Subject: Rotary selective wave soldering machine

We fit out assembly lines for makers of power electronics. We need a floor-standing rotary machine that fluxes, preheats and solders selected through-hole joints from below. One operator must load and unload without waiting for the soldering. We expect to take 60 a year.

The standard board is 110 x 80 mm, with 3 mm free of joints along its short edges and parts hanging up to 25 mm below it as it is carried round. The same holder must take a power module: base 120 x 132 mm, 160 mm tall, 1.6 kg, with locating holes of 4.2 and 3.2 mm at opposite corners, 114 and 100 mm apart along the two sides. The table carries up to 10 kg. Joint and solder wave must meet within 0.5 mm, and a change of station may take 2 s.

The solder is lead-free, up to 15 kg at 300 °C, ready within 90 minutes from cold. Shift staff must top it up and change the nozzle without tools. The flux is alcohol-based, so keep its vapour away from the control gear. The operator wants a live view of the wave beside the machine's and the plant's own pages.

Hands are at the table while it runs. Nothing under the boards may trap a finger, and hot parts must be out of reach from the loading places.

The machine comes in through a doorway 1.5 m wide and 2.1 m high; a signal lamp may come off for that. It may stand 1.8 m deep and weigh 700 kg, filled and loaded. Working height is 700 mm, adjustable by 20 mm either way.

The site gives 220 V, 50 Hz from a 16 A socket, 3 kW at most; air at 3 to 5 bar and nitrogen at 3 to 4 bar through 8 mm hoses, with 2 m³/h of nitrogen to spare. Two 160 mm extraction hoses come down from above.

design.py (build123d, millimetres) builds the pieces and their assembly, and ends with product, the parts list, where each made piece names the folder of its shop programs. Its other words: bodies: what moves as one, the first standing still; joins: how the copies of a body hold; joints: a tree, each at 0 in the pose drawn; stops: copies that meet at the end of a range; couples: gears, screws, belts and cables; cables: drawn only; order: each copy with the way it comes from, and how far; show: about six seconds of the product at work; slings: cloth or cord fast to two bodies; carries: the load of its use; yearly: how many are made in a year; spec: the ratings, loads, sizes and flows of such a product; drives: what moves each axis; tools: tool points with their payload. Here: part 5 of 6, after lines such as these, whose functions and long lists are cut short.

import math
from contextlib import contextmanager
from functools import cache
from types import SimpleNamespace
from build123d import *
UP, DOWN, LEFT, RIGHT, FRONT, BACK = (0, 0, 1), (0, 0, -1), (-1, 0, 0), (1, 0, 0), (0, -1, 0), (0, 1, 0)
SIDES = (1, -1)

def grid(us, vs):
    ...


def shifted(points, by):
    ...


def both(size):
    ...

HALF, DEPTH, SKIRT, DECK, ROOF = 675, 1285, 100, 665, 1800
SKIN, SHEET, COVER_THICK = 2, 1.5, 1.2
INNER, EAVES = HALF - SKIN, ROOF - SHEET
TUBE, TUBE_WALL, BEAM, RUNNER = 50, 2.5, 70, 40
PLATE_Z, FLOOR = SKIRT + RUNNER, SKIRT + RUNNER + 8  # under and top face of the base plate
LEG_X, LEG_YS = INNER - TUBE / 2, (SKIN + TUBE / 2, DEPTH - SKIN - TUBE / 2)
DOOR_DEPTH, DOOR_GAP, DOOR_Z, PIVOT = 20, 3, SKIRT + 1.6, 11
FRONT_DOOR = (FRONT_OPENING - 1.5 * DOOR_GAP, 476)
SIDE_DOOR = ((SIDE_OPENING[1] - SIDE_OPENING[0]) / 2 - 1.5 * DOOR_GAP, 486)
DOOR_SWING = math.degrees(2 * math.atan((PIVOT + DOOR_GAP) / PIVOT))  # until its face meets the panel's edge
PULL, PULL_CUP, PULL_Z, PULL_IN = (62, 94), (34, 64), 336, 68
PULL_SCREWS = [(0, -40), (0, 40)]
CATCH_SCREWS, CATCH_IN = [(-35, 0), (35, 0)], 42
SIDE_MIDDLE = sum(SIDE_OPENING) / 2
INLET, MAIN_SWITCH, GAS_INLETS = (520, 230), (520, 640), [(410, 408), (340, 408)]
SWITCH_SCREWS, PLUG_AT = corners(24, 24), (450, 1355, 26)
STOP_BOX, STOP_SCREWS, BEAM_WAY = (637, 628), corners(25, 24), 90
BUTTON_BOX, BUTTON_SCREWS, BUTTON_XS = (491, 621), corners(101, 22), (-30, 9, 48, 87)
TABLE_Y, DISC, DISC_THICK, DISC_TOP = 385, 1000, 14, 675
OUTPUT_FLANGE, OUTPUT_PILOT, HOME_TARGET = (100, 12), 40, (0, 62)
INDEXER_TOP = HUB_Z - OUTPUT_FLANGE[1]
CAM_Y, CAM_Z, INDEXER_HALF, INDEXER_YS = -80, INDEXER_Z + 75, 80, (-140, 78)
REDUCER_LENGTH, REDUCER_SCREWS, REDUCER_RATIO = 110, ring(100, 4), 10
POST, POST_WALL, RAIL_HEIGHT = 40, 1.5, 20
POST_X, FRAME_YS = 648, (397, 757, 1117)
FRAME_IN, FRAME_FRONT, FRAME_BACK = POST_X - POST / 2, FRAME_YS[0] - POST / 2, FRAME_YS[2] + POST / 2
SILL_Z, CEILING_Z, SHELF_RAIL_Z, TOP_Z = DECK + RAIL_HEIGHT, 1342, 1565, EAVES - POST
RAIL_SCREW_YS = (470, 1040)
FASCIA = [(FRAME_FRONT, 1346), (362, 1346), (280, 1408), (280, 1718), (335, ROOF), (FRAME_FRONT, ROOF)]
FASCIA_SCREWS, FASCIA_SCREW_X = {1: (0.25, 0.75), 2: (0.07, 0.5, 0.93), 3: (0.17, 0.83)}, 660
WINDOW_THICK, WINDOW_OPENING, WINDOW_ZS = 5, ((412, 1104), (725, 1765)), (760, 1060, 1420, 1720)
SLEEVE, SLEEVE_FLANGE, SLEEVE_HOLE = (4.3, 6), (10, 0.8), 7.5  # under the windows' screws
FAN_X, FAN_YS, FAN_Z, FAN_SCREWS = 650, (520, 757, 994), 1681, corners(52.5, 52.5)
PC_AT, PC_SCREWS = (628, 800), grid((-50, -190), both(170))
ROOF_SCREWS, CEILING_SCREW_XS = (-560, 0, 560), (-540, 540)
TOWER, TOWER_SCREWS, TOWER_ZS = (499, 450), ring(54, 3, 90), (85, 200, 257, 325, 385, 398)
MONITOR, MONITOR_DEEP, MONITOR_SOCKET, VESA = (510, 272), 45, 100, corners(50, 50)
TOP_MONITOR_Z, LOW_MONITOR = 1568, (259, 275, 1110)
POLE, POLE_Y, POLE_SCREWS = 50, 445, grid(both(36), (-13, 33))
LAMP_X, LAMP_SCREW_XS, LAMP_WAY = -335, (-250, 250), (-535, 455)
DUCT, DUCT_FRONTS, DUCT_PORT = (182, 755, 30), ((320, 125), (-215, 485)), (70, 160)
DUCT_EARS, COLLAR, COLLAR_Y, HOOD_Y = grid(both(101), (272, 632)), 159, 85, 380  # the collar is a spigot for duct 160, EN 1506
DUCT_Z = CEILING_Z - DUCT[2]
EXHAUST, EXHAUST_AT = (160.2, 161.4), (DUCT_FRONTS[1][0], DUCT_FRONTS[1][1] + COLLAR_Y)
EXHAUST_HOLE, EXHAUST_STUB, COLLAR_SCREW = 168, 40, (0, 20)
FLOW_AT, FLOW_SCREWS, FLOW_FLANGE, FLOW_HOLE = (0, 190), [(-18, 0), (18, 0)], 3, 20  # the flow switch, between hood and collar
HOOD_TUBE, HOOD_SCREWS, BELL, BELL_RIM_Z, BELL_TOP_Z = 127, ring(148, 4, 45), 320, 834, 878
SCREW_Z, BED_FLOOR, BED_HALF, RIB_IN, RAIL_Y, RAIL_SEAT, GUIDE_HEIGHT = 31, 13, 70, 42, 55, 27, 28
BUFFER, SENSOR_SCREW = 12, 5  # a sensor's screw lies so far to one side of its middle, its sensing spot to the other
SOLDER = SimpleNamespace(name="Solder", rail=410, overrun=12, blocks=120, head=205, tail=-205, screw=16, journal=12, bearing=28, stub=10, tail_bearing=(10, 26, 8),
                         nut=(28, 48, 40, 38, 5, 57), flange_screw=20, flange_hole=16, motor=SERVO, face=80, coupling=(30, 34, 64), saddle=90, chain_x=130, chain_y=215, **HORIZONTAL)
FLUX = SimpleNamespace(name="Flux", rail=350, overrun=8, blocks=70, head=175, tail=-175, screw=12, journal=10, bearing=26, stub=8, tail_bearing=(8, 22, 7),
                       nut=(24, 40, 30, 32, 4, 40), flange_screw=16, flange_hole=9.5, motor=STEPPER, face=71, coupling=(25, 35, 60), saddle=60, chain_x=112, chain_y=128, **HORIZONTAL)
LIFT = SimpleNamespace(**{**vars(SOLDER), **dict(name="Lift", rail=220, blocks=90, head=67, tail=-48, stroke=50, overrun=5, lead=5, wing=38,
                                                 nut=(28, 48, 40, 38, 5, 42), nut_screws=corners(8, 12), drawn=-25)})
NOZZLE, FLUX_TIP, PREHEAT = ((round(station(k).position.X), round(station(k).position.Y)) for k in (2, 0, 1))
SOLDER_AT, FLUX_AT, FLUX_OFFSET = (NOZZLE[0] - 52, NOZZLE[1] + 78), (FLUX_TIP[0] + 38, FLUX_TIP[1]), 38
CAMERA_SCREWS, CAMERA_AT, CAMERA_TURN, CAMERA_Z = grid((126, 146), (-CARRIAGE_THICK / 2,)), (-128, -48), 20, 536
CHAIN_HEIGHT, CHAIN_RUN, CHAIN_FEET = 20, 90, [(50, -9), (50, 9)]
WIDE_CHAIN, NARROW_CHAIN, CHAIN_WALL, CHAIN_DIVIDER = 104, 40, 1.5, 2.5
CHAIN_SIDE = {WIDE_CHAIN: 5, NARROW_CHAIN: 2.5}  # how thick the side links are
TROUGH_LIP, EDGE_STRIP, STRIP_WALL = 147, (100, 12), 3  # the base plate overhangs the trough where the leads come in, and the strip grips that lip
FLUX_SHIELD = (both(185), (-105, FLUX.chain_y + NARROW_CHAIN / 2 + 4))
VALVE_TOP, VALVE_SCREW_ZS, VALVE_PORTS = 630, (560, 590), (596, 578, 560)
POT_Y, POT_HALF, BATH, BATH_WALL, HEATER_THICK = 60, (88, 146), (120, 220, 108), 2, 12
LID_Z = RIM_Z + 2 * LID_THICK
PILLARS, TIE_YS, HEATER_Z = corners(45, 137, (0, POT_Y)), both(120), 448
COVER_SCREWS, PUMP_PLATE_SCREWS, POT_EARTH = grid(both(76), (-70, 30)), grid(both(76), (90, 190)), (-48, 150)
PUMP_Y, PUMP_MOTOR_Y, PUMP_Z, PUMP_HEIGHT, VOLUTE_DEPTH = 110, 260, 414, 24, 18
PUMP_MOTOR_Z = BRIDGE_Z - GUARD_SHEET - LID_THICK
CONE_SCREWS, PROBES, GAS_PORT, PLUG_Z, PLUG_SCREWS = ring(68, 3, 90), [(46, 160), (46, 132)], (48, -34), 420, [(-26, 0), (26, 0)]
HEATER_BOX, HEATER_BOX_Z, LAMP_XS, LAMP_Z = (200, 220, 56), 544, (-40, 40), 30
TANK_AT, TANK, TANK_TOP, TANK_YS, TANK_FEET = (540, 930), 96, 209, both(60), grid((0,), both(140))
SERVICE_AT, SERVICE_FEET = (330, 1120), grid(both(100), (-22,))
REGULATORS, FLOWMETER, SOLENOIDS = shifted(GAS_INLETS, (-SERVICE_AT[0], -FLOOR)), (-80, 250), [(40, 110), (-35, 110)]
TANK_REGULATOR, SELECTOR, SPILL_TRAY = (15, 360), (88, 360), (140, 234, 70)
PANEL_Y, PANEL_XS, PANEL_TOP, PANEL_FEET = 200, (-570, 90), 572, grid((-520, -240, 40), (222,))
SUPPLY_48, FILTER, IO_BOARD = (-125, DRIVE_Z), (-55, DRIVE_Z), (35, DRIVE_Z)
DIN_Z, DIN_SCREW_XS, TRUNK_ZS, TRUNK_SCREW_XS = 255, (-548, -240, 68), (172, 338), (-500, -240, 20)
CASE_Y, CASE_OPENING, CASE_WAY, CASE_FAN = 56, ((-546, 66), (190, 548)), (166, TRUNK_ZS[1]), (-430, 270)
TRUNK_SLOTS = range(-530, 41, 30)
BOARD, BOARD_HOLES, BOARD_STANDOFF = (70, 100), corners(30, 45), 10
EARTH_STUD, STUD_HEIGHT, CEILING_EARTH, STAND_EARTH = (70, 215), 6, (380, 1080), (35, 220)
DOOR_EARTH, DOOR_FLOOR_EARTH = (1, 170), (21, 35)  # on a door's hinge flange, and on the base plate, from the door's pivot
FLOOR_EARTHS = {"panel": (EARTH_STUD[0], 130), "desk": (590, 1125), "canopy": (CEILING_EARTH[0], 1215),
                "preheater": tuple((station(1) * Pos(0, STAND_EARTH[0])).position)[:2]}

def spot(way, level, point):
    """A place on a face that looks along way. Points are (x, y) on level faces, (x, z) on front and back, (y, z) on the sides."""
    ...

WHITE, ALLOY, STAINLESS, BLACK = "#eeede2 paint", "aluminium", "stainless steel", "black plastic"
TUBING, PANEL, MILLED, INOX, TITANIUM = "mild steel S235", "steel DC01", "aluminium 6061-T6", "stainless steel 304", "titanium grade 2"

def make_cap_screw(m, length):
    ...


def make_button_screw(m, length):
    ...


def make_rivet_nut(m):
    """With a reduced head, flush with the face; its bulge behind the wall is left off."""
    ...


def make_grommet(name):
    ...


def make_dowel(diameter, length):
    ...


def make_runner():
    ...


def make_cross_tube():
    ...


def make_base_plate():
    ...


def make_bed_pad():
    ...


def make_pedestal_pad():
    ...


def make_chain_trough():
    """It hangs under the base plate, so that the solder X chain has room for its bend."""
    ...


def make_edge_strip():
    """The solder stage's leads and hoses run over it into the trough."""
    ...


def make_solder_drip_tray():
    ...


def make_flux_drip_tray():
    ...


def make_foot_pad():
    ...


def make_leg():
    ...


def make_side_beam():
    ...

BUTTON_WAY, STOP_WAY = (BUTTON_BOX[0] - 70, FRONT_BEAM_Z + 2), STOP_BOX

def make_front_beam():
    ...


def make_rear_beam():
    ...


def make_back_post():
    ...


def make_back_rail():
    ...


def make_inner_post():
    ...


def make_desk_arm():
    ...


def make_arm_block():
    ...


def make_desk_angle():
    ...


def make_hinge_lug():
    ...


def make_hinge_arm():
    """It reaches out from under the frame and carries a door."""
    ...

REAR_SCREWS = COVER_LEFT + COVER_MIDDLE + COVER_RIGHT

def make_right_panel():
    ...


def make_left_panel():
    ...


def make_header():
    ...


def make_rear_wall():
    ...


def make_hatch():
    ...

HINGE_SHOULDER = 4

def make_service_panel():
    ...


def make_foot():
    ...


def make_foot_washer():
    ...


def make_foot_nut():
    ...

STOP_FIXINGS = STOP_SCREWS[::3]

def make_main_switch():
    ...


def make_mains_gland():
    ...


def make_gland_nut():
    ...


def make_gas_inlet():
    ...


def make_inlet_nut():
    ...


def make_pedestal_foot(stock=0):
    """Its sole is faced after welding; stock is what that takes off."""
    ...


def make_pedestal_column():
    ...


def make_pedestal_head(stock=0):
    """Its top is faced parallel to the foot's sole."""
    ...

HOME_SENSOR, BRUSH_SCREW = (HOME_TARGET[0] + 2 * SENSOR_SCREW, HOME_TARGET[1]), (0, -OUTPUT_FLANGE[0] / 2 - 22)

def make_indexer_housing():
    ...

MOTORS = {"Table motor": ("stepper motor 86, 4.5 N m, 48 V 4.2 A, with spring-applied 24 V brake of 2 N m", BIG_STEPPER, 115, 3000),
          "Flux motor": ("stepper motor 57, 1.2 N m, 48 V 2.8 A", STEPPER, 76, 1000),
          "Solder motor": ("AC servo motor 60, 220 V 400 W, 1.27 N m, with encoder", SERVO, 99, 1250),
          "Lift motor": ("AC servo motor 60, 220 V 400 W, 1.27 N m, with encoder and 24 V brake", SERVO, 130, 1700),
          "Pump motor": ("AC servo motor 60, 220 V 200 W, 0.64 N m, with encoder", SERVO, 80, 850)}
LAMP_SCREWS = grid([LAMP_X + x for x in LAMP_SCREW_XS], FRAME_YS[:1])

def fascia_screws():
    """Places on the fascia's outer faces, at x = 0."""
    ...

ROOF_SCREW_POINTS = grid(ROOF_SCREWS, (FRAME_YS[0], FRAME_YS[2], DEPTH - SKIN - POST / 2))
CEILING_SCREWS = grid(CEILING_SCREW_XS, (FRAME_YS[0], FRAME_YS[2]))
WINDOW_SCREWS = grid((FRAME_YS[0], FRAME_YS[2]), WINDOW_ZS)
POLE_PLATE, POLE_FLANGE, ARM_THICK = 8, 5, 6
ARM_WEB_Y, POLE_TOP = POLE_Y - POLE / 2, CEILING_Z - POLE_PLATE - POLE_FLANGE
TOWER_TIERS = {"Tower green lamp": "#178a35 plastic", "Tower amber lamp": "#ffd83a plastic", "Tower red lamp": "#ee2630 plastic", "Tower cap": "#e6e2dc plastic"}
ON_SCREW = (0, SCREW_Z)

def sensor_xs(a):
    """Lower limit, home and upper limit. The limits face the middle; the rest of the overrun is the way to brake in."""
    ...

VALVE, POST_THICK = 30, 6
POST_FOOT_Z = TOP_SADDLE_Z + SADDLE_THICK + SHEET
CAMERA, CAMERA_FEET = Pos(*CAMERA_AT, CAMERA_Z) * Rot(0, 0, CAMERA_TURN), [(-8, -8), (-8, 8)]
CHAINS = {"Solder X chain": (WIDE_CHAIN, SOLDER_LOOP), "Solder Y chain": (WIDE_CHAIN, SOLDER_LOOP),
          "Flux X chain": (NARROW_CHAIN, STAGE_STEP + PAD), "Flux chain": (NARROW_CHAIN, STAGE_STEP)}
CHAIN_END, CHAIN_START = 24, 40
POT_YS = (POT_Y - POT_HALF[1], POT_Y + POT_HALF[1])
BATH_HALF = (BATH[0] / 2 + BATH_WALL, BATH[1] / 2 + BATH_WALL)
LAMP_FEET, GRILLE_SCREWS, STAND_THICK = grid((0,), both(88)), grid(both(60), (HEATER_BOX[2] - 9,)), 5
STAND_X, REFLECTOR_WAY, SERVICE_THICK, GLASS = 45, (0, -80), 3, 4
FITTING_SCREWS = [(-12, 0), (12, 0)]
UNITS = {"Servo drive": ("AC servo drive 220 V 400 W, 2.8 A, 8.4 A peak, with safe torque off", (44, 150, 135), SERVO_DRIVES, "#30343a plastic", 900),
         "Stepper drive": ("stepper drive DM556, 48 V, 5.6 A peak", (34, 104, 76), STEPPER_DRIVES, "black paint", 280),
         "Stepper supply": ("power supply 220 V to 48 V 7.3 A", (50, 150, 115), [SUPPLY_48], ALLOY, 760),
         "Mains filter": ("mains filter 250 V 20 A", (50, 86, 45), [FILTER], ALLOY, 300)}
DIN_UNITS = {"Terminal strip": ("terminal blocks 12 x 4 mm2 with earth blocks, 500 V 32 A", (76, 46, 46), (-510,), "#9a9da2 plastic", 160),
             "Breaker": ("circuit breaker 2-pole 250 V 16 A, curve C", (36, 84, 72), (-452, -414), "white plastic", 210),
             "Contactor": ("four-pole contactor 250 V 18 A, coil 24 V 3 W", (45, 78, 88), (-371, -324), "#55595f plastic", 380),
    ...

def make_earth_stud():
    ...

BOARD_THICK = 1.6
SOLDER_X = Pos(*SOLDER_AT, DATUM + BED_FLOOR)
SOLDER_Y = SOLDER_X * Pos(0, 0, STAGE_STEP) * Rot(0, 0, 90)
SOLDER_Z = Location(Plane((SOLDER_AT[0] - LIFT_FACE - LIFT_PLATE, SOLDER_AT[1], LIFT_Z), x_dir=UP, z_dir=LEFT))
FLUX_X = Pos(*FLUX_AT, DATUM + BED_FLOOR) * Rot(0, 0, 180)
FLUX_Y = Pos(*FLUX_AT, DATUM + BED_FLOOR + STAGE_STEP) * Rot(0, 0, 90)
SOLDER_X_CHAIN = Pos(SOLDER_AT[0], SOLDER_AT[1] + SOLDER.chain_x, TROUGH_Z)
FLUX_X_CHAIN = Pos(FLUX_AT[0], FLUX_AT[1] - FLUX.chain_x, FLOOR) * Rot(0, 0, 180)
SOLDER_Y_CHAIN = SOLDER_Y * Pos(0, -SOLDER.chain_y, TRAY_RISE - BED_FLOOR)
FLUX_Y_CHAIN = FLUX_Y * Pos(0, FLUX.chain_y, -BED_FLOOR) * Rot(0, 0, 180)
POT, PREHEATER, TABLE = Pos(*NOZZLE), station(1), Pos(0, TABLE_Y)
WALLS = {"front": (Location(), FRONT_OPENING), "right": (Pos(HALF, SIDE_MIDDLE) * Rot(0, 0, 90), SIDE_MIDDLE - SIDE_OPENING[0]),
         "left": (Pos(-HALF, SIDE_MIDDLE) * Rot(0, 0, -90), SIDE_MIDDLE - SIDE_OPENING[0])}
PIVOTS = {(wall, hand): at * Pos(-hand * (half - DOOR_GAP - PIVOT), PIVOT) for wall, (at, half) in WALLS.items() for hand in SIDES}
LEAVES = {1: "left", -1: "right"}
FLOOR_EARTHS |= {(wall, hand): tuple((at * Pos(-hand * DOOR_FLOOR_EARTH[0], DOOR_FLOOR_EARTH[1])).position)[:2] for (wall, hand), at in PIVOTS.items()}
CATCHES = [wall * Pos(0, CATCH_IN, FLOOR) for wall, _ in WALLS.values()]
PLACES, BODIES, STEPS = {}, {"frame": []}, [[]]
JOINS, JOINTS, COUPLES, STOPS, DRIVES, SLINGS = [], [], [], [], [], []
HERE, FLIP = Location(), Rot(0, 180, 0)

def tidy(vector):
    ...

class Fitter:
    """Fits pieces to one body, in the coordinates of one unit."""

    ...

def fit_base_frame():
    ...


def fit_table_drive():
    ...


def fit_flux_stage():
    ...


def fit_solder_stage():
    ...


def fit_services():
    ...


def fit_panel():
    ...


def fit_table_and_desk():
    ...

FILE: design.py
def fit_canopy():
    f = Fitter()
    with f.group("canopy", travel=1200):
        tops, posts, rails, cheeks = {}, {}, {}, {}
        joists = f.put("Ceiling joist", *[Pos(0, y, CEILING_Z + POST / 2) for y in FRAME_YS])
        for s in SIDES:
            way, turn = (s, 0, 0), Rot(0, 0, 90 - 90 * s)
            rails[s] = f.put("Side rail", Pos(s * POST_X, 0, CEILING_Z + POST / 2), way=way, join=("weld", joists[1]))
            posts[s] = [f.put("Post", Pos(s * POST_X, FRAME_YS[k]) * turn, way=way, join=("weld", joists[k], rails[s])) for k in (0, 2)]
            tops[s] = f.put("Top rail", Pos(s * POST_X, 0, TOP_Z + POST / 2), join=("weld", *posts[s]))
            sill = f.put("Right sill rail" if s > 0 else "Left sill rail", Pos(s * (HALF - TUBE / 2), 0, DECK + RAIL_HEIGHT / 2), way=DOWN, join=("weld", *posts[s]))
            f.put("Sill cap", Pos(s * (HALF - TUBE / 2), 0, DECK + RAIL_HEIGHT / 2), way=FRONT, join=("weld", sill))
            f.put("Jamb", Pos(s * (FRAME_IN - POST / 4), FRAME_YS[0] + 8), way=FRONT, join=("weld", posts[s][0]))
            cheeks[s] = f.put("Right cheek" if s > 0 else "Left cheek", way=FRONT, join=("weld", posts[s][0]))
        roof_joists = f.put("Roof joist", *[Pos(0, FRAME_YS[k], TOP_Z + POST / 2) for k in (0, 2)], join=("weld", *tops.values()))
        shelf = f.put("Side rail", Pos(POST_X, 0, SHELF_RAIL_Z + POST / 2), way=RIGHT, join=("weld", *posts[1]))
        f.put("Fan plate", Pos(FAN_X, 0), way=RIGHT, join=("weld", shelf, tops[1]))
        f.put("Pole plate", Pos(0, POLE_Y, CEILING_Z - POLE_PLATE), way=DOWN, join=("weld", joists[0]))
        for s in SIDES:
            f.rivet_nuts(4, (s, 0, 0), s * (POST_X + POST / 2), WINDOW_SCREWS, *posts[s])
        for at in fascia_screws():
            f.on(at=at).rivet_nuts(4, UP, -SHEET, grid(both(FASCIA_SCREW_X), (0,)), cheeks[-1], cheeks[1])
        hung = LAMP_SCREWS + [p for front in DUCT_FRONTS for p in shifted(DUCT_EARS, front)]
        for way, level, points, tubes in ((UP, EAVES, grid(ROOF_SCREWS, FRAME_YS[::2]), dict(zip(FRAME_YS[::2], roof_joists))),
                                          (UP, CEILING_Z + POST, CEILING_SCREWS, dict(zip(FRAME_YS, joists))), (DOWN, CEILING_Z, hung, dict(zip(FRAME_YS, joists)))):
            f.rivet_nuts(4, way, level, points, *[tubes[y] for _, y in points])
        ceiling, deck = f.put("Ceiling", Pos(0, 0, CEILING_Z + POST), way=BACK, travel=800), CEILING_Z + POST + SHEET
        f.screws("Button", 4, 12, UP, deck, CEILING_SCREWS)
        f.earth_stud(UP, deck, CEILING_EARTH, SHEET)
        for at in ((0, POLE_Y), LAMP_WAY):
            f.grommet("Ceiling grommet", UP, deck, at, ceiling)
        f.put("Industrial PC", Pos(*PC_AT, deck), way=RIGHT, travel=520)
        f.screws("Button", 4, 8, DOWN, deck - SHEET, shifted(PC_SCREWS, PC_AT))
        for y in FAN_YS:
            fan = f.on(at=spot(RIGHT, FAN_X, (y, FAN_Z)))
            fan.put("Fan", way=DOWN)
            fan.put("Fan guard", Pos(0, 0, SKIN))
            fan.screws("Button", 4, 12, UP, SKIN + 1.8, FAN_SCREWS)
        with f.group("fascia", FRONT, 200):
            f.put("Fascia")
            at = Pos(0, FASCIA[2][0], TOP_MONITOR_Z)
            f.step(f.lay("Monitor", at) + f.lay("Monitor screen", at), FRONT)
            f.screws("Cap", 4, 10, BACK, FASCIA[2][0] + SHEET, shifted(VESA, (0, TOP_MONITOR_Z)))
        for at in fascia_screws():
            f.on(at=at).screws("Button", 4, 12, UP, 0, grid(both(FASCIA_SCREW_X), (0,)), metal=INOX)
        for k, front in enumerate(DUCT_FRONTS):
            d = f.on(at=Pos(*front))
            with d.group(f"duct {k + 1}", DOWN, 100):
                tray = d.put("Duct tray", Pos(0, 0, DUCT_Z))
                lid = d.put("Duct lid", Pos(0, 0, CEILING_Z - SKIN), join=("weld", tray))
                d.put("Duct collar", Pos(0, COLLAR_Y, CEILING_Z), join=("weld", lid))
                d.rivet_nuts(4, UP, CEILING_Z, [DUCT_PORT], lid)
                d.put("Port knob", Pos(*DUCT_PORT, CEILING_Z))
                d.rivet_nuts(4, DOWN, DUCT_Z, shifted(HOOD_SCREWS, (0, HOOD_Y)), tray)
                d.rivet_nuts(4, DOWN, DUCT_Z, shifted(FLOW_SCREWS, FLOW_AT), tray)
                d.put("Flow switch", Pos(*FLOW_AT, DUCT_Z), way=DOWN, travel=60)
                d.screws("Button", 4, 12, DOWN, DUCT_Z - FLOW_FLANGE, shifted(FLOW_SCREWS, FLOW_AT))
            d.screws("Button", 4, 12, DOWN, CEILING_Z - SKIN, DUCT_EARS)
            h = d.on(at=Pos(0, HOOD_Y))
            with h.group(f"hood {k + 1}", DOWN, 200):
                tube = h.put("Hood tube", Pos(0, 0, BELL_TOP_Z))
                h.put("Hood bell", Pos(0, 0, BELL_TOP_Z) * FLIP, way=DOWN, join=("weld", tube))  # thin sheet to thin wall
                h.put("Hood neck", Pos(0, 0, BELL_TOP_Z), travel=DUCT_Z - BELL_TOP_Z + 20, join=("weld", tube))  # slid down over that seam, and tacked
                h.put("Hood flange", Pos(0, 0, DUCT_Z - 3), join=("weld", tube))
            h.screws("Button", 4, 12, DOWN, DUCT_Z - 3, HOOD_SCREWS, singly=True)
        f.put("Work light", Pos(LAMP_X, FRAME_YS[0], CEILING_Z), way=DOWN)
        f.screws("Button", 4, 12, DOWN, CEILING_Z - 3, LAMP_SCREWS)
        x, y, z = LOW_MONITOR
        with f.group("monitor pole", DOWN, 100):
            pole = f.put("Monitor pole", Pos(0, POLE_Y, z - 65))
            f.put("Pole flange", Pos(0, POLE_Y, POLE_TOP), join=("weld", pole))
            f.put("Monitor arm", Pos(0, 0, z), way=FRONT, join=("weld", pole))
        f.screws("Cap", 6, 12, DOWN, POLE_TOP, shifted(POLE_SCREWS, (0, POLE_Y)))
        for u in both(x):
            f.step(f.lay("Monitor", Pos(u, y, z)) + f.lay("Monitor screen", Pos(u, y, z)), FRONT)
            f.screws("Cap", 4, 14, BACK, y + ARM_THICK, shifted(VESA, (u, z)))
    f.screws("Cap", 6, 16, UP, DECK + POST_WALL, grid(both(LEG_X), RAIL_SCREW_YS), sunk=RAIL_HEIGHT + 10)
    with f.group("roof", travel=60):
        f.put("Roof", Pos(0, 0, EAVES))
        tower = f.on(at=Pos(*TOWER, ROOF))
        tower.step([copy for name in ("Tower base", *TOWER_TIERS) for copy in tower.lay(name)])
        tower.screws("Button", 4, 10, UP, 4, TOWER_SCREWS)
        tower.put("Nut M4", *[spot(DOWN, -SHEET, at) for at in TOWER_SCREWS], way=DOWN)
    f.screws("Button", 4, 12, UP, ROOF, ROOF_SCREW_POINTS)
    pipe = f.on(at=Pos(*EXHAUST_AT, CEILING_Z))
    pipe.put("Exhaust pipe", travel=480, join=("rests", lid))
    pipe.screws("Button", 4, 6, LEFT, -EXHAUST[1] / 2, [COLLAR_SCREW], lock=True, path=[[-60, 0, 0], [0, 0, -300], [-500, 0, 0]])  # the joint is taped
    for s in SIDES:
        way, post_face = (s, 0, 0), POST_X + POST / 2
        f.put("Window frame", Pos(s * (post_face + SKIN / 2), 0), way=way)
        f.put("Window", Pos(s * (HALF - WINDOW_THICK / 2), 0), way=way)
        f.put("Window sleeve", *[spot(way, s * HALF, at) for at in WINDOW_SCREWS], way=way, travel=15)
        f.screws("Button", 4, 20, way, s * (HALF + SLEEVE_FLANGE[1]), WINDOW_SCREWS, metal=INOX)


def fit_doors_and_covers():
    f = Fitter()
    for wall, catch_at in zip(WALLS, CATCHES):
        catch = f.put("Door catch", catch_at, travel=20)
        Fitter(catch_at).screws("Button", 4, 12, UP, 4, CATCH_SCREWS)
        width, height = FRONT_DOOR if wall == "front" else SIDE_DOOR
        for hand, leaf in LEAVES.items():
            name = f"{wall} door {leaf}"
            frame = Fitter(PIVOTS[wall, hand] * Pos(0, 0, DOOR_Z))
            d, pull = frame.on(name), (hand * (width - PIVOT - PULL_IN), PULL_Z - DOOR_Z)
            frame.put("Hinge washer", Pos(0, 0, SKIRT - DOOR_Z), travel=20)
            with d.group(name, path=[frame.way((hand * 2.2, 0, 0)), frame.way((0, -100, 0))]):
                leaf_copy = d.put(f"{'Front' if wall == 'front' else 'Side'} door {leaf}")
                d.put("Door pull", Pos(pull[0], -PIVOT, pull[1]), way=FRONT)
                d.screws("Button", 3, 5, BACK, SHEET - PIVOT, shifted(PULL_SCREWS, pull), lock=True)
                d.earth_stud((hand, 0, 0), -hand * (PIVOT - SHEET), DOOR_EARTH, SHEET)
            from_below = [frame.way(move) for move in ((0, 0, 15), (hand * 45, 25, 0), (0, 0, -60))]
            frame.put("Hinge pin", Pos(0, 0, SKIRT - DOOR_Z), travel=15, **({} if wall == "front" else {"path": from_below}))
            aisle = (HALF - 61) * (-1 if wall == "left" else 1)  # the upper pin comes from the open rear, along the inside of the doors
            stops = [frame.point(0, 0, 0)[:2], frame.point(0, 25, 0)[:2], (aisle, frame.point(0, 25, 0)[1]), (aisle, 1044), (150, 1044), (150, DEPTH + 100)]
            frame.put("Hinge pin", Pos(0, 0, height + HINGE_SHOULDER - SHEET - DOOR_Z + SKIRT + 0.5) * FLIP,
                      path=[[0, 0, -170]] + [tidy(Vector(b) - Vector(a)) for a, b in zip(stops, stops[1:])])
            panel = "Left panel-1" if wall == "left" or wall == "front" and hand > 0 else "Right panel-1"
            frame.joint(name, "hinge", name, (0, 0, 0), (0, 0, -hand), range=[0, round(DOOR_SWING, 1)], holds_by="hand")
            STOPS.extend([{"joint": name, "at": 0, "between": [leaf_copy, catch]}, {"joint": name, "at": round(DOOR_SWING, 1), "between": [leaf_copy, panel]}])
    box = f.on(at=Pos(BUTTON_BOX[0], 0, BUTTON_BOX[1]))
    with box.group("button box", DOWN, 80):
        box.put("Button box")
        for k, x in enumerate(BUTTON_XS):
            box.put("Lit push button" if k == 2 else "Push button", spot(FRONT, -45, (x, 0)), way=FRONT, travel=40)
        box.put("Panel nut", *[spot(BACK, -42, (x, 0)) for x in BUTTON_XS], way=BACK, travel=50)
    box.screws("Cap", 4, 20, FRONT, -6, BUTTON_SCREWS, sunk=40)
    stop = f.on(at=Pos(STOP_BOX[0], 0, STOP_BOX[1]))
    stop.step([copy for name in ("Stop box base", "Stop box lid", "Stop mushroom") for copy in stop.lay(name)], FRONT)
    stop.screws("Cap", 4, 50, FRONT, -36, STOP_FIXINGS, sunk=26)
    f.put("Rating plate", Pos(HALF, 1205, 172), way=RIGHT, join=("glue", "Right panel-1"))
    rear = f.on(at=Pos(0, DEPTH))
    rear.put("Lower rear cover", way=BACK)
    f.put("Mains plug", spot(LEFT, PLUG_AT[0], PLUG_AT[1:]), way=BACK)
    rear.put("Upper rear cover", way=BACK)
    rear.screws("Button", 4, 12, BACK, COVER_THICK, REAR_SCREWS)


fit_base_frame()
fit_table_drive()
fit_flux_stage()
fit_solder_stage()
fit_services()
fit_panel()
fit_table_and_desk()
fit_canopy()
fit_doors_and_covers()


# ======================================================================== Cables and hoses
# A lead to a motor, a sensor or a heater holds all its cores. The ties that bundle them and hold them in the chains are left off
CABLES, BEND = [], 3.2  # bend radius in diameters
MAINS, MOTOR, SENSOR, SIGNAL, HOT, EARTH = "black rubber", "#e2711d rubber", "#7d8288 rubber", "#2a4f9e rubber", "#8a3a22 silicone", "green-yellow rubber"
GAS, LIQUID, BRAIDED = "#3a9bd8 plastic", "#e8e4c8 plastic", STAINLESS  # BRAIDED: PTFE hose in a steel braid, 260 C
PTFE, MICA = "#ece8dc PTFE", "#d8cfb8 mica"  # leads to the pot's lid and the preheater's thermocouple, 260 C; nickel cores in mica and a glass-fibre braid at the heaters, 450 C
RISER_Y, LOFT_Z, PC_BACK = 1215, CEILING_Z + POST + SHEET + 8, PC_AT[0] - 450


def cable(d, finish, *runs):
    """Each run is a body and the corners of the way on it; between two runs the cable hangs free."""
    through = []
    for body, *corners_ in runs:
        points = [Vector(p) for p in corners_]
        ways = [(b - a).normalized() for a, b in zip(points, points[1:])]
        marks = [(points[0], ways[0])]
        for corner, before, after in zip(points[1:], ways, ways[1:]):
            back = BEND * d * math.tan(math.radians(before.get_angle(after)) / 2)
            marks += [(corner - before * back, before), (corner + after * back, after)]
        marks.append((points[-1], ways[-1]))
        through += [[body, tidy(p), tidy(way)] for k, (p, way) in enumerate(marks) if k == 0 or (p - marks[k - 1][0]).length > 0.5]
    CABLES.append({"d": d, "finish": finish, "through": through})


def fixed(d, finish, *points):
    cable(d, finish, ("frame", *points))


def placed(at, *points):
    return [tuple((at * Pos(*p)).position) for p in points]


def lanes(sizes, gap=0.6, shared=()):
    """The middles of cables that lie side by side, from the band's edge. A shared one lies in the lane of the one before it."""
    gaps = [0.2 if name in shared else gap for name in sizes]
    return {name: sum(list(sizes.values())[:k]) + sum(gaps[1:k + 1]) + d / 2 for k, (name, d) in enumerate(sizes.items())}


def terminal(name, k=0, aside=0, low=False, deep=None):
    """Where a lead meets a unit, and where it turns into the wiring duct through the nearest slot."""
    size, place = ({**UNITS, **DIN_UNITS}[name][n] for n in (1, 2))
    x, z = (place[k], DIN_Z) if name in DIN_UNITS else place[k]
    x = min(TRUNK_SLOTS, key=lambda slot: abs(slot - x - aside))
    up = 1 if name in DIN_UNITS and not low else -1
    y = PANEL_Y - 17 - (7 * (len(CABLES) % 4) if size[2] > 50 else 8)
    return [(x, y, z + up * size[1] / 2), (x, y, TRUNK_ZS[not low] + up * (deep or 2 + 4 * (len(CABLES) % 3)))]


def board_plug(u, v, standoff, slot):
    """From a plug of the interface board down into the upper duct."""
    x, y, z = IO_BOARD[0] + u, PANEL_Y - BOARD_STANDOFF - BOARD_THICK, IO_BOARD[1] + v
    return [(x, y, z), (x, y - standoff, z), *[(slot, y - standoff, TRUNK_ZS[1] + 35)] * (slot != x), (slot, y - standoff, TRUNK_ZS[1])]


def link(d, finish, one, other):
    fixed(d, finish, *one, *other[::-1])


def sensor_plug(k):
    return board_plug(-25, (33.5, 23, 12.5, -2, -12.5)[k], 35 - 4.5 * k, IO_BOARD[0] - 25)


def out_of_duct(start, x, z):
    """On along the upper duct, out of its end, and up or down to z."""
    _, y, level = start[-1]
    return [*start, (x, y, level), (x, y, z)]


def left_floor(start, lane, height):
    """Out of the case's left wall and back along the base plate."""
    x, z = PANEL_XS[0] - 22 - lane, FLOOR + height
    return out_of_duct(start, x, z) + [(x, PANEL_Y + 60, z), (x + 56, PANEL_Y + 340, z)]


def chain_runs(at, name, lane):
    """A lane's ends in a drag chain: into the fixed end and on to the bend; from the bend to the moving end."""
    low, high = CHAIN_HEIGHT / 2, CHAINS[name][1] - CHAIN_HEIGHT / 2 - 1
    return placed(at, (CHAIN_START + 20, lane, low), (-CHAIN_RUN - 10, lane, low)), placed(at, (-CHAIN_RUN - 10, lane, high), (CHAIN_END, lane, high))


def wire_panel():
    for k in range(2):
        link(6, MAINS, terminal("Mains filter"), terminal("Breaker", k))
        link(5, MAINS, terminal("Breaker", k, low=True), terminal("Contactor", k, low=True))
        link(3, HOT, terminal("Safety relay"), terminal("Contactor", k))
        link(3, HOT, terminal("Control supply", low=True), terminal("Contactor", k, low=True))
    link(5, MAINS, terminal("Contactor"), terminal("Stepper supply", aside=-15))
    link(5, MAINS, terminal("Contactor"), terminal("Servo drive", 1))
    for k, other in ((2, 3), (2, 1), (1, 0)):
        link(4, MAINS, terminal("Servo drive", k), terminal("Servo drive", other))
    for name in ("Terminal strip", "Control supply"):
        link(4, MAINS, terminal("Breaker", 1, low=True), terminal(name, low=True))
    link(3, HOT, terminal("Contactor", 1), terminal("PLC", aside=40))  # the common of the outputs that work the valves
    for k in range(3):
        link(4, MAINS, terminal("Contactor", 1), terminal("Solid state relay", k))
        link(4, HOT, terminal("Stepper supply", aside=15), terminal("Stepper drive", k))
    for name, count in (("Servo drive", 4), ("Stepper drive", 3), ("Solid state relay", 3), ("Safety relay", 1)):
        for k in range(count):
            link(3, SIGNAL, terminal("PLC", aside=-50), terminal(name, k))
    for name in ("PLC", "Safety relay"):
        link(3, HOT, terminal("Control supply", low=True), terminal(name, low=True))
    link(3, HOT, terminal("Control supply"), board_plug(-20, -42, 12, TRUNK_SLOTS[-1]))
    link(3, SIGNAL, board_plug(2, -42, 18, TRUNK_SLOTS[-1]), terminal("Safety relay"))  # the Z brake's loop: J2, the relay's contact, the drive's contact, J2
    link(3, SIGNAL, terminal("Safety relay"), terminal("Servo drive", 2))
    link(3, SIGNAL, terminal("Servo drive", 2), board_plug(5.5, -42, 24, TRUNK_SLOTS[-1]))
    link(3, HOT, terminal("Servo drive", 2), board_plug(21.5, -42, 12, IO_BOARD[0] + 25))  # the Z cable's brake cores, on to J3
    for finish, x in zip((HOT, MAINS), (CASE_FAN[0] - 2, CASE_FAN[0] + 2)):  # plus and minus of the case's fan
        start = terminal("Control supply", deep=10)
        fixed(2.5, finish, *start, (x, *start[-1][1:]), (x, CASE_Y + 13, start[-1][2]), (x, CASE_Y + 13, CASE_FAN[1] + 60))
    for v, standoff in ((23, 26), (-12.5, 19)):
        link(5, SIGNAL, board_plug(22, v, standoff, IO_BOARD[0] + 25), terminal("PLC", aside=20))
    x, z = EARTH_STUD
    link(4, EARTH, [(x, PANEL_Y - STUD_HEIGHT, z), (x, PANEL_Y - 25, z), (x, PANEL_Y - 25, TRUNK_ZS[0])], terminal("Terminal strip", low=True))


def wire_sensors(a, at, body):
    """The three sensors of an axis share one lead."""
    for x0, x1 in zip(sensor_xs(a), sensor_xs(a)[1:]):
        cable(3, SENSOR, (body, *placed(at, (x0 + 10, -a.wing, 3), (x1 - 10, -a.wing, 3))))


def from_channel(a, at, end):
    """Along the bed's channel, past the motor block (end 1) or the tail block (end -1), to the last sensor."""
    return placed(at, (end * (a.rail / 2 + 37), -37, 3), (end * 168, -37, 3), (end * 148, -a.wing, 3), (end * (sensor_xs(a)[-1] + 10), -a.wing, 3))


def motor_socket(motor, at, x, turn=0):
    """A point in front of a motor's socket, and the socket; x is where its flange stands on the axis."""
    kind, length = MOTORS[motor][1:3]
    return placed(at * spot(RIGHT, x, ON_SCREW) * Rot(0, 0, turn), (kind.size / 2 + 50, 0, length - 22), (kind.size / 2 + 10, 0, length - 22))

def wire_solder_stage():
    """In the chains each lead has a lane between dividers, but the three probes share one: power on one side, signals and hoses on the other.
    Behind the Y chain's end the pot's leads hang in a bight, which takes up the lift's stroke."""
    sizes = {"y motor": 7, "z motor": 7, "pump": 7, "heater": 7, "gas heater": 5, "y sensors": 4, "z sensors": 4, "level": 3, "thermocouple": 3,
             "gas thermocouple": 3, "camera": 6, "cooling": 4, "gas": 6}
    finishes = {"heater": HOT, "cooling": GAS, "gas": BRAIDED, **dict.fromkeys(("gas heater", "level", "thermocouple", "gas thermocouple"), PTFE)}
    sources = {"y motor": ("Servo drive", 1), "z motor": ("Servo drive", 2), "pump": ("Servo drive", 3), "heater": ("Solid state relay", 0), "gas heater": ("Solid state relay", 2)}
    x_slide, y_slide, z_slide = (f"solder {axis} slide" for axis in "xyz")
    rear, in_chain = 305, lanes(sizes, CHAIN_DIVIDER, shared=("thermocouple", "gas thermocouple"))
    pot = lambda *points: placed(POT, *points)
    on_probe = lambda k, z: pot((PROBES[k][0], rear, z), (*PROBES[k], z), (*PROBES[k], LID_Z + 22))
    beside_pot = lambda x, z, reach: pot((x, rear, z), (x, GAS_PORT[1], z), (GAS_PORT[0] + reach, GAS_PORT[1], z))
    over_lift = lambda x, u: pot((x, rear, CAMERA_Z + 30), (x, 0, CAMERA_Z + 30), *placed(CAMERA, (u, 19, 30)))
    on_pot = {"heater": pot((0, rear, PLUG_Z), (0, POT_YS[1] + 32, PLUG_Z)),
              "pump": pot((0, PUMP_MOTOR_Y + 70, PUMP_MOTOR_Z - 58), (0, PUMP_MOTOR_Y + 40, PUMP_MOTOR_Z - 58)),
              "gas heater": beside_pot(100, LID_Z + 28, 11), "gas thermocouple": beside_pot(100, LID_Z + 37, 11), "gas": beside_pot(108, LID_Z + 46, 20),
              "camera": over_lift(-104, 8), "cooling": over_lift(-111, -1),
              "thermocouple": on_probe(0, LID_Z + 33), "level": on_probe(1, LID_Z + 39)}
    socket = motor_socket("Lift motor", SOLDER_Z, LIFT.head + LIFT.face)
    top_sensor = placed(SOLDER_Z, (LIFT.head + 10, 60, 80), (LIFT.head + 10, -LIFT.wing, 80), (LIFT.head + 10, -LIFT.wing, 3), (sensor_xs(LIFT)[-1] + 10, -LIFT.wing, 3))
    on_lift = {"z motor": [(socket[0][0], SOLDER_AT[1] + 200, 350), (socket[0][0], SOLDER_AT[1] + 110, 400), (socket[0][0], SOLDER_AT[1] + 110, socket[1][2]), socket[1]],
               "z sensors": [(top_sensor[0][0], SOLDER_AT[1] + 190, 342), *top_sensor]}
    for name, lane in lanes(sizes).items():
        d, across = sizes[name], WIDE_CHAIN / 2 - CHAIN_SIDE[WIDE_CHAIN] - 1.5 - in_chain[name]
        (x_in, x_out), (y_in, y_out) = chain_runs(SOLDER_X_CHAIN, "Solder X chain", across), chain_runs(SOLDER_Y_CHAIN, "Solder Y chain", -across)
        (x0, y0, z0), low = x_in[0], FLOOR + d / 2
        on_strip = low + STRIP_WALL
        if name == "gas":
            x, y, z = SERVICE_AT[0] + FLOWMETER[0], SERVICE_AT[1] - 15, FLOOR + FLOWMETER[1] + 55
            way = [(x, y, z), (x, y, z + 22), (x - 50, y, z + 22), (x - 50, y, on_strip), (x - 50, y0, on_strip)]
        elif name == "cooling":
            (x, z), y = GAS_INLETS[0], SERVICE_AT[1] - 28
            way = [(x + 20, y, z), (x + 45, y, z), (x + 45, y, on_strip), (x + 45, y0, on_strip)]
        else:
            if name == "camera":
                way = [(PC_BACK, 900, LOFT_Z + 50), (-372, 900, LOFT_Z + 50), (-372, RISER_Y, LOFT_Z + 2), (-526, RISER_Y, LOFT_Z + 2), (-526, RISER_Y, low)]
            else:
                start = terminal(*sources[name]) if name in sources else sensor_plug({"y": 1, "z": 2}[name[0]]) if "sensors" in name else terminal("PLC")
                way = left_floor(start, lane, d / 2)
            way += [(way[-1][0], 1002 + lane, low), (x0 + 115 + lane, 1002 + lane, low), (x0 + 115 + lane, y0, on_strip)]
        runs, (_, y1, z1) = [("frame", *way, (x0 + 80, y0, on_strip), (x0 + 10, y0, z0), x_in[1])], x_out[1]
        if name == "y motor":
            plug = motor_socket("Solder motor", SOLDER_Y, SOLDER.head + SOLDER.face, 180)
            runs.append((x_slide, x_out[0], (plug[0][0], y1, z1), (plug[0][0], y1 + 70, z1), *plug))
        elif name == "y sensors":
            end = from_channel(SOLDER, SOLDER_Y, 1)
            runs.append((x_slide, x_out[0], (SOLDER_AT[0] + 92, y1, z1), (SOLDER_AT[0] + 92, *end[0][1:]), *end))
        else:
            x2, _, z2 = y_out[0]
            runs.append((x_slide, x_out[0], (SOLDER_AT[0] + BED_HALF + 3, y1, z1), (x2, y1, y_in[0][2]), y_in[1]))
            if name in on_lift:
                _, y, z = on_lift[name][0]
                runs.append((y_slide, y_out[0], (x2, y, z2), (x2 - 60, y, z), *on_lift[name]))
            else:
                y, z = SOLDER_AT[1] + 270 + lane / 4, on_pot[name][0][2]
                runs += [(y_slide, *y_out), (z_slide, (x2, y, min(z2 + 40, z - 25)), (x2, y, z), *on_pot[name])]
        cable(d, finishes.get(name, MOTOR if name in sources else SENSOR), *runs)
    for a, at, body in ((SOLDER, SOLDER_X, "frame"), (SOLDER, SOLDER_Y, x_slide), (LIFT, SOLDER_Z, y_slide)):
        wire_sensors(a, at, body)
    for side, k in grid(SIDES, SIDES):  # live and neutral from the plug to each heating plate
        x, y, z, u, v = side * (BATH_HALF[0] + HEATER_THICK / 2), POT_YS[1] - 5, HEATER_Z - 60, side * (3 - 1.5 * k), 105 + 3 * k
        way = [(u, y, PLUG_Z - 12.5), (u, y, z), (x / 3, y - 16 + 3 * k, z), (x - 1.5 * k * side, y - 16 + 3 * k, z), (x - 1.5 * k * side, POT_Y + v, z), (x - 1.5 * k * side, POT_Y + v, z + 20)]
        cable(2.5, MICA, (z_slide, *pot(*way)))
    x, y, z = POT_EARTH[0], POT_YS[1] + 16, LID_Z + 22  # the pot's earth lead
    cable(3, MICA, (z_slide, *pot((-12.5, y, PLUG_Z), (x, y, PLUG_Z), (x, y, z), (*POT_EARTH, z), (*POT_EARTH, LID_Z + STUD_HEIGHT))))


def wire_flux_stage():
    sizes = {"y sensors": 4, "flux": 4, "air": 4, "valve": 4, "y motor": 5}
    outlets = {"flux": (SELECTOR, 24), "air": (SOLENOIDS[0], 18)}
    x_slide, y_slide, edge = "flux x slide", "flux y slide", FLUX_AT[0] + FLUX.rail / 2 + 37
    for k, (name, lane) in enumerate(lanes(sizes, CHAIN_DIVIDER).items()):
        across = NARROW_CHAIN / 2 - CHAIN_SIDE[NARROW_CHAIN] - 1.5 - lane
        (x_in, x_out), (y_in, y_out) = chain_runs(FLUX_X_CHAIN, "Flux X chain", across), chain_runs(FLUX_Y_CHAIN, "Flux chain", -across)
        x0, y0, z0 = x_in[0]
        if name in outlets:
            ((u, top), half), x, y, z = outlets[name], 611 + 5 * k, SERVICE_AT[1] - 13, FLOOR + 2
            way = [(SERVICE_AT[0] + u + half, y, FLOOR + top), (x, y, FLOOR + top), (x, y, z), (x, 540, z), (edge + 5 * k - 14, 490, z), (edge + 5 * k - 14, 255 - 5 * k, z)]
            way += [(x0 - 45 - 5 * k, 255 - 5 * k, z), (x0 - 45 - 5 * k, y0, z), (x0 - 4, y0, z0)]
        else:
            start = {"y sensors": sensor_plug(4), "valve": terminal("PLC", aside=40), "y motor": terminal("Stepper drive", 2)}[name]
            way = out_of_duct(start, 148 - 4.5 * k, z0) + [(148 - 4.5 * k, y0, z0)]
        runs, (_, y1, z1) = [("frame", *way, x_in[1])], x_out[1]
        if name == "y motor":
            plug = motor_socket("Flux motor", FLUX_Y, FLUX.head + FLUX.face)
            runs.append((x_slide, x_out[0], (plug[0][0], y1, z1), (plug[0][0], y1 + 50, z1 + 25), *plug))
        elif name == "y sensors":
            end, x = from_channel(FLUX, FLUX_Y, -1), FLUX_AT[0] - BED_HALF - 15
            runs.append((x_slide, x_out[0], (x, y1, z1), (x, *end[0][1:]), *end))
        else:
            x2, _, z2 = y_out[0]
            front, shelf, port = FLUX_AT[1] + FLUX_SHIELD[0][0] - 18, POST_FOOT_Z + 26, VALVE_PORTS[k - 1]
            runs += [(x_slide, x_out[0], (FLUX_AT[0] - BED_HALF - 3, y1, z1), (x2, y1, y_in[0][2]), y_in[1]),
                     (y_slide, y_out[0], (x2, front, z2), (x2, front, shelf), (x2, FLUX_TIP[1], shelf), (x2, FLUX_TIP[1], port), (FLUX_TIP[0] - VALVE / 2 - 12, FLUX_TIP[1], port))]
        cable(sizes[name], {"air": GAS, "flux": LIQUID, "y motor": MOTOR}.get(name, SENSOR), *runs)
    plug = motor_socket("Flux motor", FLUX_X, FLUX.head + FLUX.face)[1]
    fixed(5, MOTOR, *out_of_duct(terminal("Stepper drive", 1), plug[0], plug[2]), plug)
    end = from_channel(FLUX, FLUX_X, -1)
    fixed(4, SENSOR, *out_of_duct(sensor_plug(3), 153, FLOOR + 8), (153, 228, FLOOR + 8), (edge, 228, FLOOR + 8), *end)
    wire_sensors(FLUX, FLUX_X, "frame")
    wire_sensors(FLUX, FLUX_Y, x_slide)


def wire_table():
    kind, length = MOTORS["Table motor"][1:3]
    u, y = -INDEXER_HALF - REDUCER_LENGTH - length + 22, TABLE_Y + CAM_Y + kind.size / 2 + 10
    for d, finish, start, x, z in ((7, MOTOR, terminal("Stepper drive"), -604, CAM_Z + 4), (4, HOT, terminal("Contactor"), -596, CAM_Z - 5)):  # windings and brake
        fixed(d, finish, *out_of_duct(start, x, z), (x, y + 40, z), (u, y + 40, z), (u, y, z))
    switch = (INDEXER_HALF + 34, TABLE_Y + CAM_Y + 8, CAM_Z)
    fixed(4, SENSOR, *out_of_duct(board_plug(-16, -23, 30, TRUNK_SLOTS[-1]), 140, CAM_Z), (140, *switch[1:]), switch)
    y, z = TABLE_Y + HOME_TARGET[1], INDEXER_TOP + 3
    fixed(4, SENSOR, *out_of_duct(board_plug(-21, -23, 35, TRUNK_SLOTS[-1]), 146, z), (146, y, z), (HOME_SENSOR[0] + SENSOR_SCREW, y, z))
    (x, stud), y = EARTH_STUD, TABLE_Y + BRUSH_SCREW[1]
    start = [(x, PANEL_Y - STUD_HEIGHT, stud), (x, PANEL_Y - 22, stud), (x, PANEL_Y - 22, TRUNK_ZS[1] - 8)]
    fixed(4, EARTH, *out_of_duct(start, 152, z), (152, y, z), (6, y, z))


def wire_rear():
    """The upper bands along the left: solder X, preheater, valves, mains, and what rises to the canopy."""
    below = {"x sensors": 4, "preheat sensor": 3, "x motor": 7, "preheater": 7, "gas switch": 3, "air switch": 3, "selector": 3, "gas valve": 3, "air valve": 3, "mains": 10, "earth": 4}
    above = {"pc mains": 7, "pc link": 5, "fans": 4, "tower": 5, "lamp": 4}
    lane, z, deck = lanes(below) | lanes(above), FLOOR + 13, LOFT_Z

    def run(name, finish, start, y, *points):
        way = left_floor(start, lane[name], z - FLOOR + 9 * (name in above))
        fixed((below | above)[name], finish, *way, (way[-1][0], y, way[-1][2]), *[(way[-1][0], *p[1:]) if p[0] is None else p for p in points])

    end = from_channel(SOLDER, SOLDER_X, -1)
    run("x sensors", SENSOR, sensor_plug(0), end[0][1], *end)
    plug = motor_socket("Solder motor", SOLDER_X, SOLDER.head + SOLDER.face)
    run("x motor", MOTOR, terminal("Servo drive", 0), 1056, (plug[0][0], 1056, z), *plug)
    holder_y, holder_z = LAMP_FEET[0][1], HEATER_BOX_Z + LAMP_Z
    rise = placed(PREHEATER, (30, -62, z), (30, -62, HEATER_BOX_Z - 90), (*REFLECTOR_WAY, HEATER_BOX_Z - 30), (*REFLECTOR_WAY, holder_z), (LAMP_XS[1] - 10, holder_y, holder_z))
    run("preheater", MICA, terminal("Solid state relay", 1), 1065, (320, 1065, z), (320, rise[0][1], z), *rise)
    run("preheat sensor", PTFE, terminal("PLC"), 1047, (308, 1047, z), (308, PREHEAT[1], z + 9), (*PREHEAT, z + 9), (*PREHEAT, HEATER_BOX_Z - STAND_THICK - 22))
    for y, level in zip(both(-holder_y), (-20, 0)):
        fixed(3, MICA, *placed(PREHEATER, *[(x, y * 1.05, holder_z + level) for x in both(LAMP_XS[1] - 10)]))
    air, gas = shifted(REGULATORS, (SERVICE_AT[0], FLOOR))
    valves, y = shifted(SOLENOIDS, (SERVICE_AT[0], FLOOR)), SERVICE_AT[1]
    for name, (u, top), v in (("gas switch", gas, y - 50), ("air switch", air, y - 45)):
        run(name, SENSOR, terminal("PLC"), v, (u, v, z), (u, v, top - 19))
    for name, (u, top), v in (("gas valve", valves[1], y - 16), ("air valve", valves[0], y - 11)):
        run(name, SENSOR, terminal("PLC", aside=40), v, (u, v, z), (u, v, top - 44))
    for u, top in GAS_INLETS:
        fixed(8, GAS, (u, DEPTH + 5, top), (u, y, top))
    for (u, top), (v, low) in zip((air, gas), valves):
        fixed(6, GAS, (u - 20, y - 13, top), (v, y - 13, top), (v, y - 13, low + 12))
    (u, low), meter = valves[1], SERVICE_AT[0] + FLOWMETER[0]
    fixed(6, GAS, (u - 18, y - 13, low), (meter, y - 13, low), (meter, y - 13, FLOOR + FLOWMETER[1] - 55))
    (dose, top), (selector, _) = shifted([TANK_REGULATOR, SELECTOR], (SERVICE_AT[0], FLOOR))
    run("selector", SENSOR, terminal("PLC", aside=40), y - 20, (selector + 20, y - 20, z), (selector + 20, y - 20, top - 12))
    u, low = valves[0][0] + 8, valves[0][1]  # the tanks take their air behind the solenoid valve, which vents them when it drops
    fixed(4, GAS, (u, y - 26, low), (u, y - 62, low), (u, y - 62, top), (u, y - 18, top), (dose + 18, y - 18, top))
    for k, tank in enumerate(TANK_YS):
        u, v, lid, port = dose - 42 + 6 * k, TANK_AT[1] + tank, FLOOR + SKIN + TANK_TOP, selector + FITTING_SCREWS[k][0]
        fixed(4, GAS, (dose - 18, y - 12 - 12 * k, top), (u, y - 12 - 12 * k, top), (u, v, top), (TANK_AT[0] - 20, v, top), (TANK_AT[0] - 20, v, lid))
        fixed(4, LIQUID, (TANK_AT[0] + 20, v, lid), (TANK_AT[0] + 20, v, lid + 70), (port, y - 90, top - 30), (port, y - 55, top), (port, y - 26, top))
    (u, high), low, switch = MAIN_SWITCH, INLET[1], DEPTH - 55
    run("mains", MAINS, terminal("Mains filter", deep=12), 1192, (u - 11, 1192, z), (u - 11, 1192, high), (u - 11, switch, high))
    fixed(10, MAINS, (u + 11, switch, high), (u + 11, 1195, high), (u, 1195, low), (u, PLUG_AT[1], low), (u, *PLUG_AT[1:]), PLUG_AT)
    x, stud = EARTH_STUD
    run("earth", EARTH, [(x, PANEL_Y - STUD_HEIGHT, stud), (x, PANEL_Y - 32, stud), (x, PANEL_Y - 32, TRUNK_ZS[1] + 14)], 1203, (u - 40, 1203, z), (u - 40, 1225, low), (u - 4, 1262, low))
    pc, riser = PC_BACK, RISER_Y
    over = lambda k, *points: [(None, riser, deck + 10 + 8 * k), (-380 - 8 * k, riser, deck + 10 + 8 * k), *points]
    for k, (name, finish, start) in enumerate((("pc mains", MAINS, terminal("Terminal strip", aside=-20)), ("pc link", SIGNAL, terminal("PLC")))):
        run(name, finish, start, riser, *over(k, (-380 - 8 * k, 980 - 40 * k, deck), (pc - 60, 980 - 40 * k, deck + 20), (pc, 980 - 40 * k, deck + 20)))
    fan, frame = (FAN_X - 12, FAN_Z - 35), FAN_YS[-1] + 60
    run("fans", HOT, terminal("Control supply"), riser, *over(2, (-396, frame + 26, deck + 26), (pc - 40, frame + 26, deck + 26), (pc - 40, frame + 26, fan[1]),
                                                              (fan[0], frame + 26, fan[1]), (fan[0], frame, fan[1])))
    for y0, y1 in zip(FAN_YS, FAN_YS[1:]):
        fixed(4, HOT, (fan[0], y0 + 60, fan[1]), (fan[0], y1 - 60, fan[1]))
    run("tower", SIGNAL, terminal("PLC", aside=40), riser, *over(3, (-404, 700, deck + 34), (-404, TOWER[1] + 20, deck + 34), (-404, TOWER[1], TOP_Z - 10), (*TOWER, TOP_Z - 10),
                                                                 (*TOWER, ROOF + TOWER_ZS[0] + 20)))
    x, y = LAMP_WAY
    run("lamp", HOT, terminal("PLC", aside=40), riser, *over(4, (-412, 1050, deck + 42), (x, 700, deck + 8), (x, y, deck + 8), (x, y, CEILING_Z - 5), (x, FRAME_YS[0] + 14, CEILING_Z - 5)))
    x, y, z = LOW_MONITOR
    for side in SIDES:
        u, v, socket = 6 * side, 640 - 20 * side, side * (x - 120)
        fixed(8, MAINS, (pc, v, deck + 30), (u, v, deck + 30), (u, POLE_Y, deck + 30), (u, POLE_Y, z - 95), (socket, y + 40, z - 76), (socket, y, z - 76))
    fixed(8, MAINS, (pc, 700, deck + 90), (MONITOR_SOCKET, 700, deck + 90), (MONITOR_SOCKET, 420, TOP_MONITOR_Z), (MONITOR_SOCKET, FASCIA[2][0], TOP_MONITOR_Z))


def wire_front():
    """Door switches, stop button and push buttons."""
    relay, door = lambda: terminal("Safety relay"), HALF - CATCH_IN + 11
    for z in (FLOOR + 8, FLOOR + 11.5):  # out and back
        fixed(3, SENSOR, *out_of_duct(relay(), 106, z), (106, CATCH_IN, z), (28, CATCH_IN, z))
        for side, x in ((1, 157), (-1, -door - 8)):
            fixed(3, SENSOR, *out_of_duct(relay(), x, z), (x, 220, z), (side * door, 220 if side > 0 else 400, z), (side * door, SIDE_MIDDLE - 28, z))
    x, level = STOP_WAY[0] + 6, STOP_WAY[1]
    fixed(5, HOT, *out_of_duct(relay(), 113, 560), (113, BEAM_WAY, 560), (LEG_X, BEAM_WAY, 560), (LEG_X, BEAM_WAY, level), (x, 30, level), (x, -12, level))
    x, level = BUTTON_WAY
    buttons = [BUTTON_BOX[0] + u for u in BUTTON_XS]
    fixed(5, SIGNAL, *out_of_duct(terminal("PLC", aside=40), 120, level), (120, 70, level), (x, 70, level), (x, -25, level), (buttons[0] - 9.5, -25, BUTTON_BOX[1]))
    for a, b in zip(buttons, buttons[1:]):
        fixed(4, SIGNAL, (a + 9.5, -25, BUTTON_BOX[1]), (b - 9.5, -25, BUTTON_BOX[1]))


def wire_earth():
    """The base plate is bonded to the backplate's stud, and desk, canopy, preheater and doors to the base plate."""
    def strap(name, *points):
        at = FLOOR_EARTHS[name]
        fixed(4, EARTH, (*at, FLOOR + STUD_HEIGHT), (*at, points[0][2]), *points)

    strap("panel", (EARTH_STUD[0], PANEL_Y - STUD_HEIGHT, EARTH_STUD[1]))
    fixed(4, EARTH, *[(*FLOOR_EARTHS["desk"], z) for z in (FLOOR + STUD_HEIGHT, DECK - STUD_HEIGHT)])
    strap("canopy", *[(*CEILING_EARTH, CEILING_Z + POST + SHEET + up) for up in (26, STUD_HEIGHT)])
    strap("preheater", *placed(PREHEATER, (STAND_X - STUD_HEIGHT, *STAND_EARTH)))
    y, z = DOOR_EARTH[0], DOOR_Z + DOOR_EARTH[1]
    for (wall, hand), at in PIVOTS.items():
        tip, bend = -hand * (PIVOT + STUD_HEIGHT - SHEET), -hand * (PIVOT + 19)
        cable(4, EARTH, ("frame", *[(*FLOOR_EARTHS[wall, hand], FLOOR + STUD_HEIGHT + up) for up in (0, 8)]),
              (f"{wall} door {LEAVES[hand]}", *placed(at, (bend, y, z - 16), (bend, y, z), (tip, y, z))))


def wire_draught():
    """The flow switches of both ducts, in series. Their lead goes up beside the work light's."""
    (u, v), (x, y) = [shifted([FLOW_AT], front)[0] for front in DUCT_FRONTS]
    way, lamp, under, z = left_floor(terminal("Contactor", 1), 30, 22), LAMP_WAY[0] - 8, CEILING_Z - 5, DUCT_Z - 22
    rise, loft = way[-1][0], LOFT_Z + 50
    fixed(3, HOT, *way, (rise, RISER_Y, way[-1][2]), (rise, RISER_Y, loft), (-420, RISER_Y, loft), (-420, 1050, loft), (lamp, 700, LOFT_Z + 8),
          (lamp, LAMP_WAY[1], LOFT_Z + 8), (lamp, LAMP_WAY[1], under), (lamp, y, under), (x - 101, y, under), (x - 101, y, z), (x - 12, y, z))
    fixed(3, HOT, (x + 12, y, z), (x + 105, y, z), (x + 105, y, z + 35), (u - 100, y, z + 35), (u - 100, v, z + 35), (u - 100, v, z), (u - 12, v, z))


wire_panel()
wire_earth()
wire_solder_stage()
wire_flux_stage()
wire_table()
wire_rear()
wire_front()
wire_draught()


if __name__ == "__main__":
    assembly = Compound(children=[
        PLACES["Base plate"][0] * make_base_plate(),  # Base plate-1
        *[at * make_runner() for at in PLACES["Runner"]],  # Runner
        *[at * make_cross_tube() for at in PLACES["Cross tube"]],  # Cross tube
        *[at * make_foot_pad() for at in PLACES["Foot pad"]],  # Foot pad
        PLACES["Chain trough"][0] * make_chain_trough(),  # Chain trough-1
        *[at * make_bed_pad() for at in PLACES["Bed pad"]],  # Bed pad
        *[at * make_pedestal_pad() for at in PLACES["Pedestal pad"]],  # Pedestal pad
        *[at * make_leg() for at in PLACES["Leg"]],  # Leg
        *[at * make_side_beam() for at in PLACES["Side beam"]],  # Side beam
        PLACES["Front beam"][0] * make_front_beam(),  # Front beam-1
        PLACES["Rear beam"][0] * make_rear_beam(),  # Rear beam-1
        *[at * make_rivet_nut(4) for at in PLACES["Rivet nut M4"]],  # Rivet nut M4
        *[at * make_desk_angle() for at in PLACES["Desk angle"]],  # Desk angle
        *[at * make_arm_block() for at in PLACES["Arm block"]],  # Arm block
        *[at * make_desk_arm() for at in PLACES["Desk arm"]],  # Desk arm
        *[at * make_back_post() for at in PLACES["Back post"]],  # Back post
        PLACES["Back rail"][0] * make_back_rail(),  # Back rail-1
        *[at * make_hinge_arm() for at in PLACES["Hinge arm"]],  # Hinge arm
        *[at * make_hinge_lug() for at in PLACES["Hinge lug"]],  # Hinge lug
        PLACES["Header"][0] * make_header(),  # Header-1
        PLACES["Right panel"][0] * make_right_panel(),  # Right panel-1
        *[at * make_inner_post() for at in PLACES["Inner post"]],  # Inner post
        *[at * make_rear_wall() for at in PLACES["Rear wall"]],  # Rear wall
        PLACES["Left panel"][0] * make_left_panel(),  # Left panel-1
        PLACES["Service panel"][0] * make_service_panel(),  # Service panel-1
        PLACES["Edge strip"][0] * make_edge_strip(),  # Edge strip-1
        *[at * make_dowel(8, 16) for at in PLACES["Dowel 8x16"]],  # Dowel 8x16
        *[at * make_dowel(6, 16) for at in PLACES["Dowel 6x16"]],  # Dowel 6x16
        *[at * make_rivet_nut(6) for at in PLACES["Rivet nut M6"]],  # Rivet nut M6
        *[at * make_grommet("Beam grommet") for at in PLACES["Beam grommet"]],  # Beam grommet
        *[at * make_earth_stud() for at in PLACES["Earth stud"]],  # Earth stud
        *[at * make_hatch() for at in PLACES["Hatch"]],  # Hatch
        *[at * make_button_screw(4, 12) for at in PLACES["Button screw M4x12"]],  # Button screw M4x12
        *[at * make_button_screw(4, 12) for at in PLACES["Button screw M4x12, thread lock"]],  # Button screw M4x12, thread lock
        *[at * make_foot() for at in PLACES["Foot"]],  # Foot
        *[at * make_foot_nut() for at in PLACES["Foot nut"]],  # Foot nut
        *[at * make_foot_washer() for at in PLACES["Foot washer"]],  # Foot washer
        PLACES["Main switch"][0] * make_main_switch(),  # Main switch-1
        *[at * make_button_screw(4, 8) for at in PLACES["Button screw M4x8"]],  # Button screw M4x8
        *[at * make_button_screw(4, 8) for at in PLACES["Button screw M4x8, thread lock"]],  # Button screw M4x8, thread lock
        PLACES["Mains gland"][0] * make_mains_gland(),  # Mains gland-1
        PLACES["Gland nut"][0] * make_gland_nut(),  # Gland nut-1
        *[at * make_gas_inlet() for at in PLACES["Gas inlet"]],  # Gas inlet
        *[at * make_inlet_nut() for at in PLACES["Inlet nut"]],  # Inlet nut
        PLACES["Solder drip tray"][0] * make_solder_drip_tray(),  # Solder drip tray-1
        PLACES["Flux drip tray"][0] * make_flux_drip_tray(),  # Flux drip tray-1
        PLACES["Pedestal foot"][0] * make_pedestal_foot(),  # Pedestal foot-1
        PLACES["Pedestal column"][0] * make_pedestal_column(),  # Pedestal column-1
        PLACES["Pedestal head"][0] * make_pedestal_head(),  # Pedestal head-1
        *[at * make_cap_screw(8, 20) for at in PLACES["Cap screw M8x20"]],  # Cap screw M8x20
        PLACES["Indexer housing"][0] * make_indexer_housing(),  # Indexer housing-1
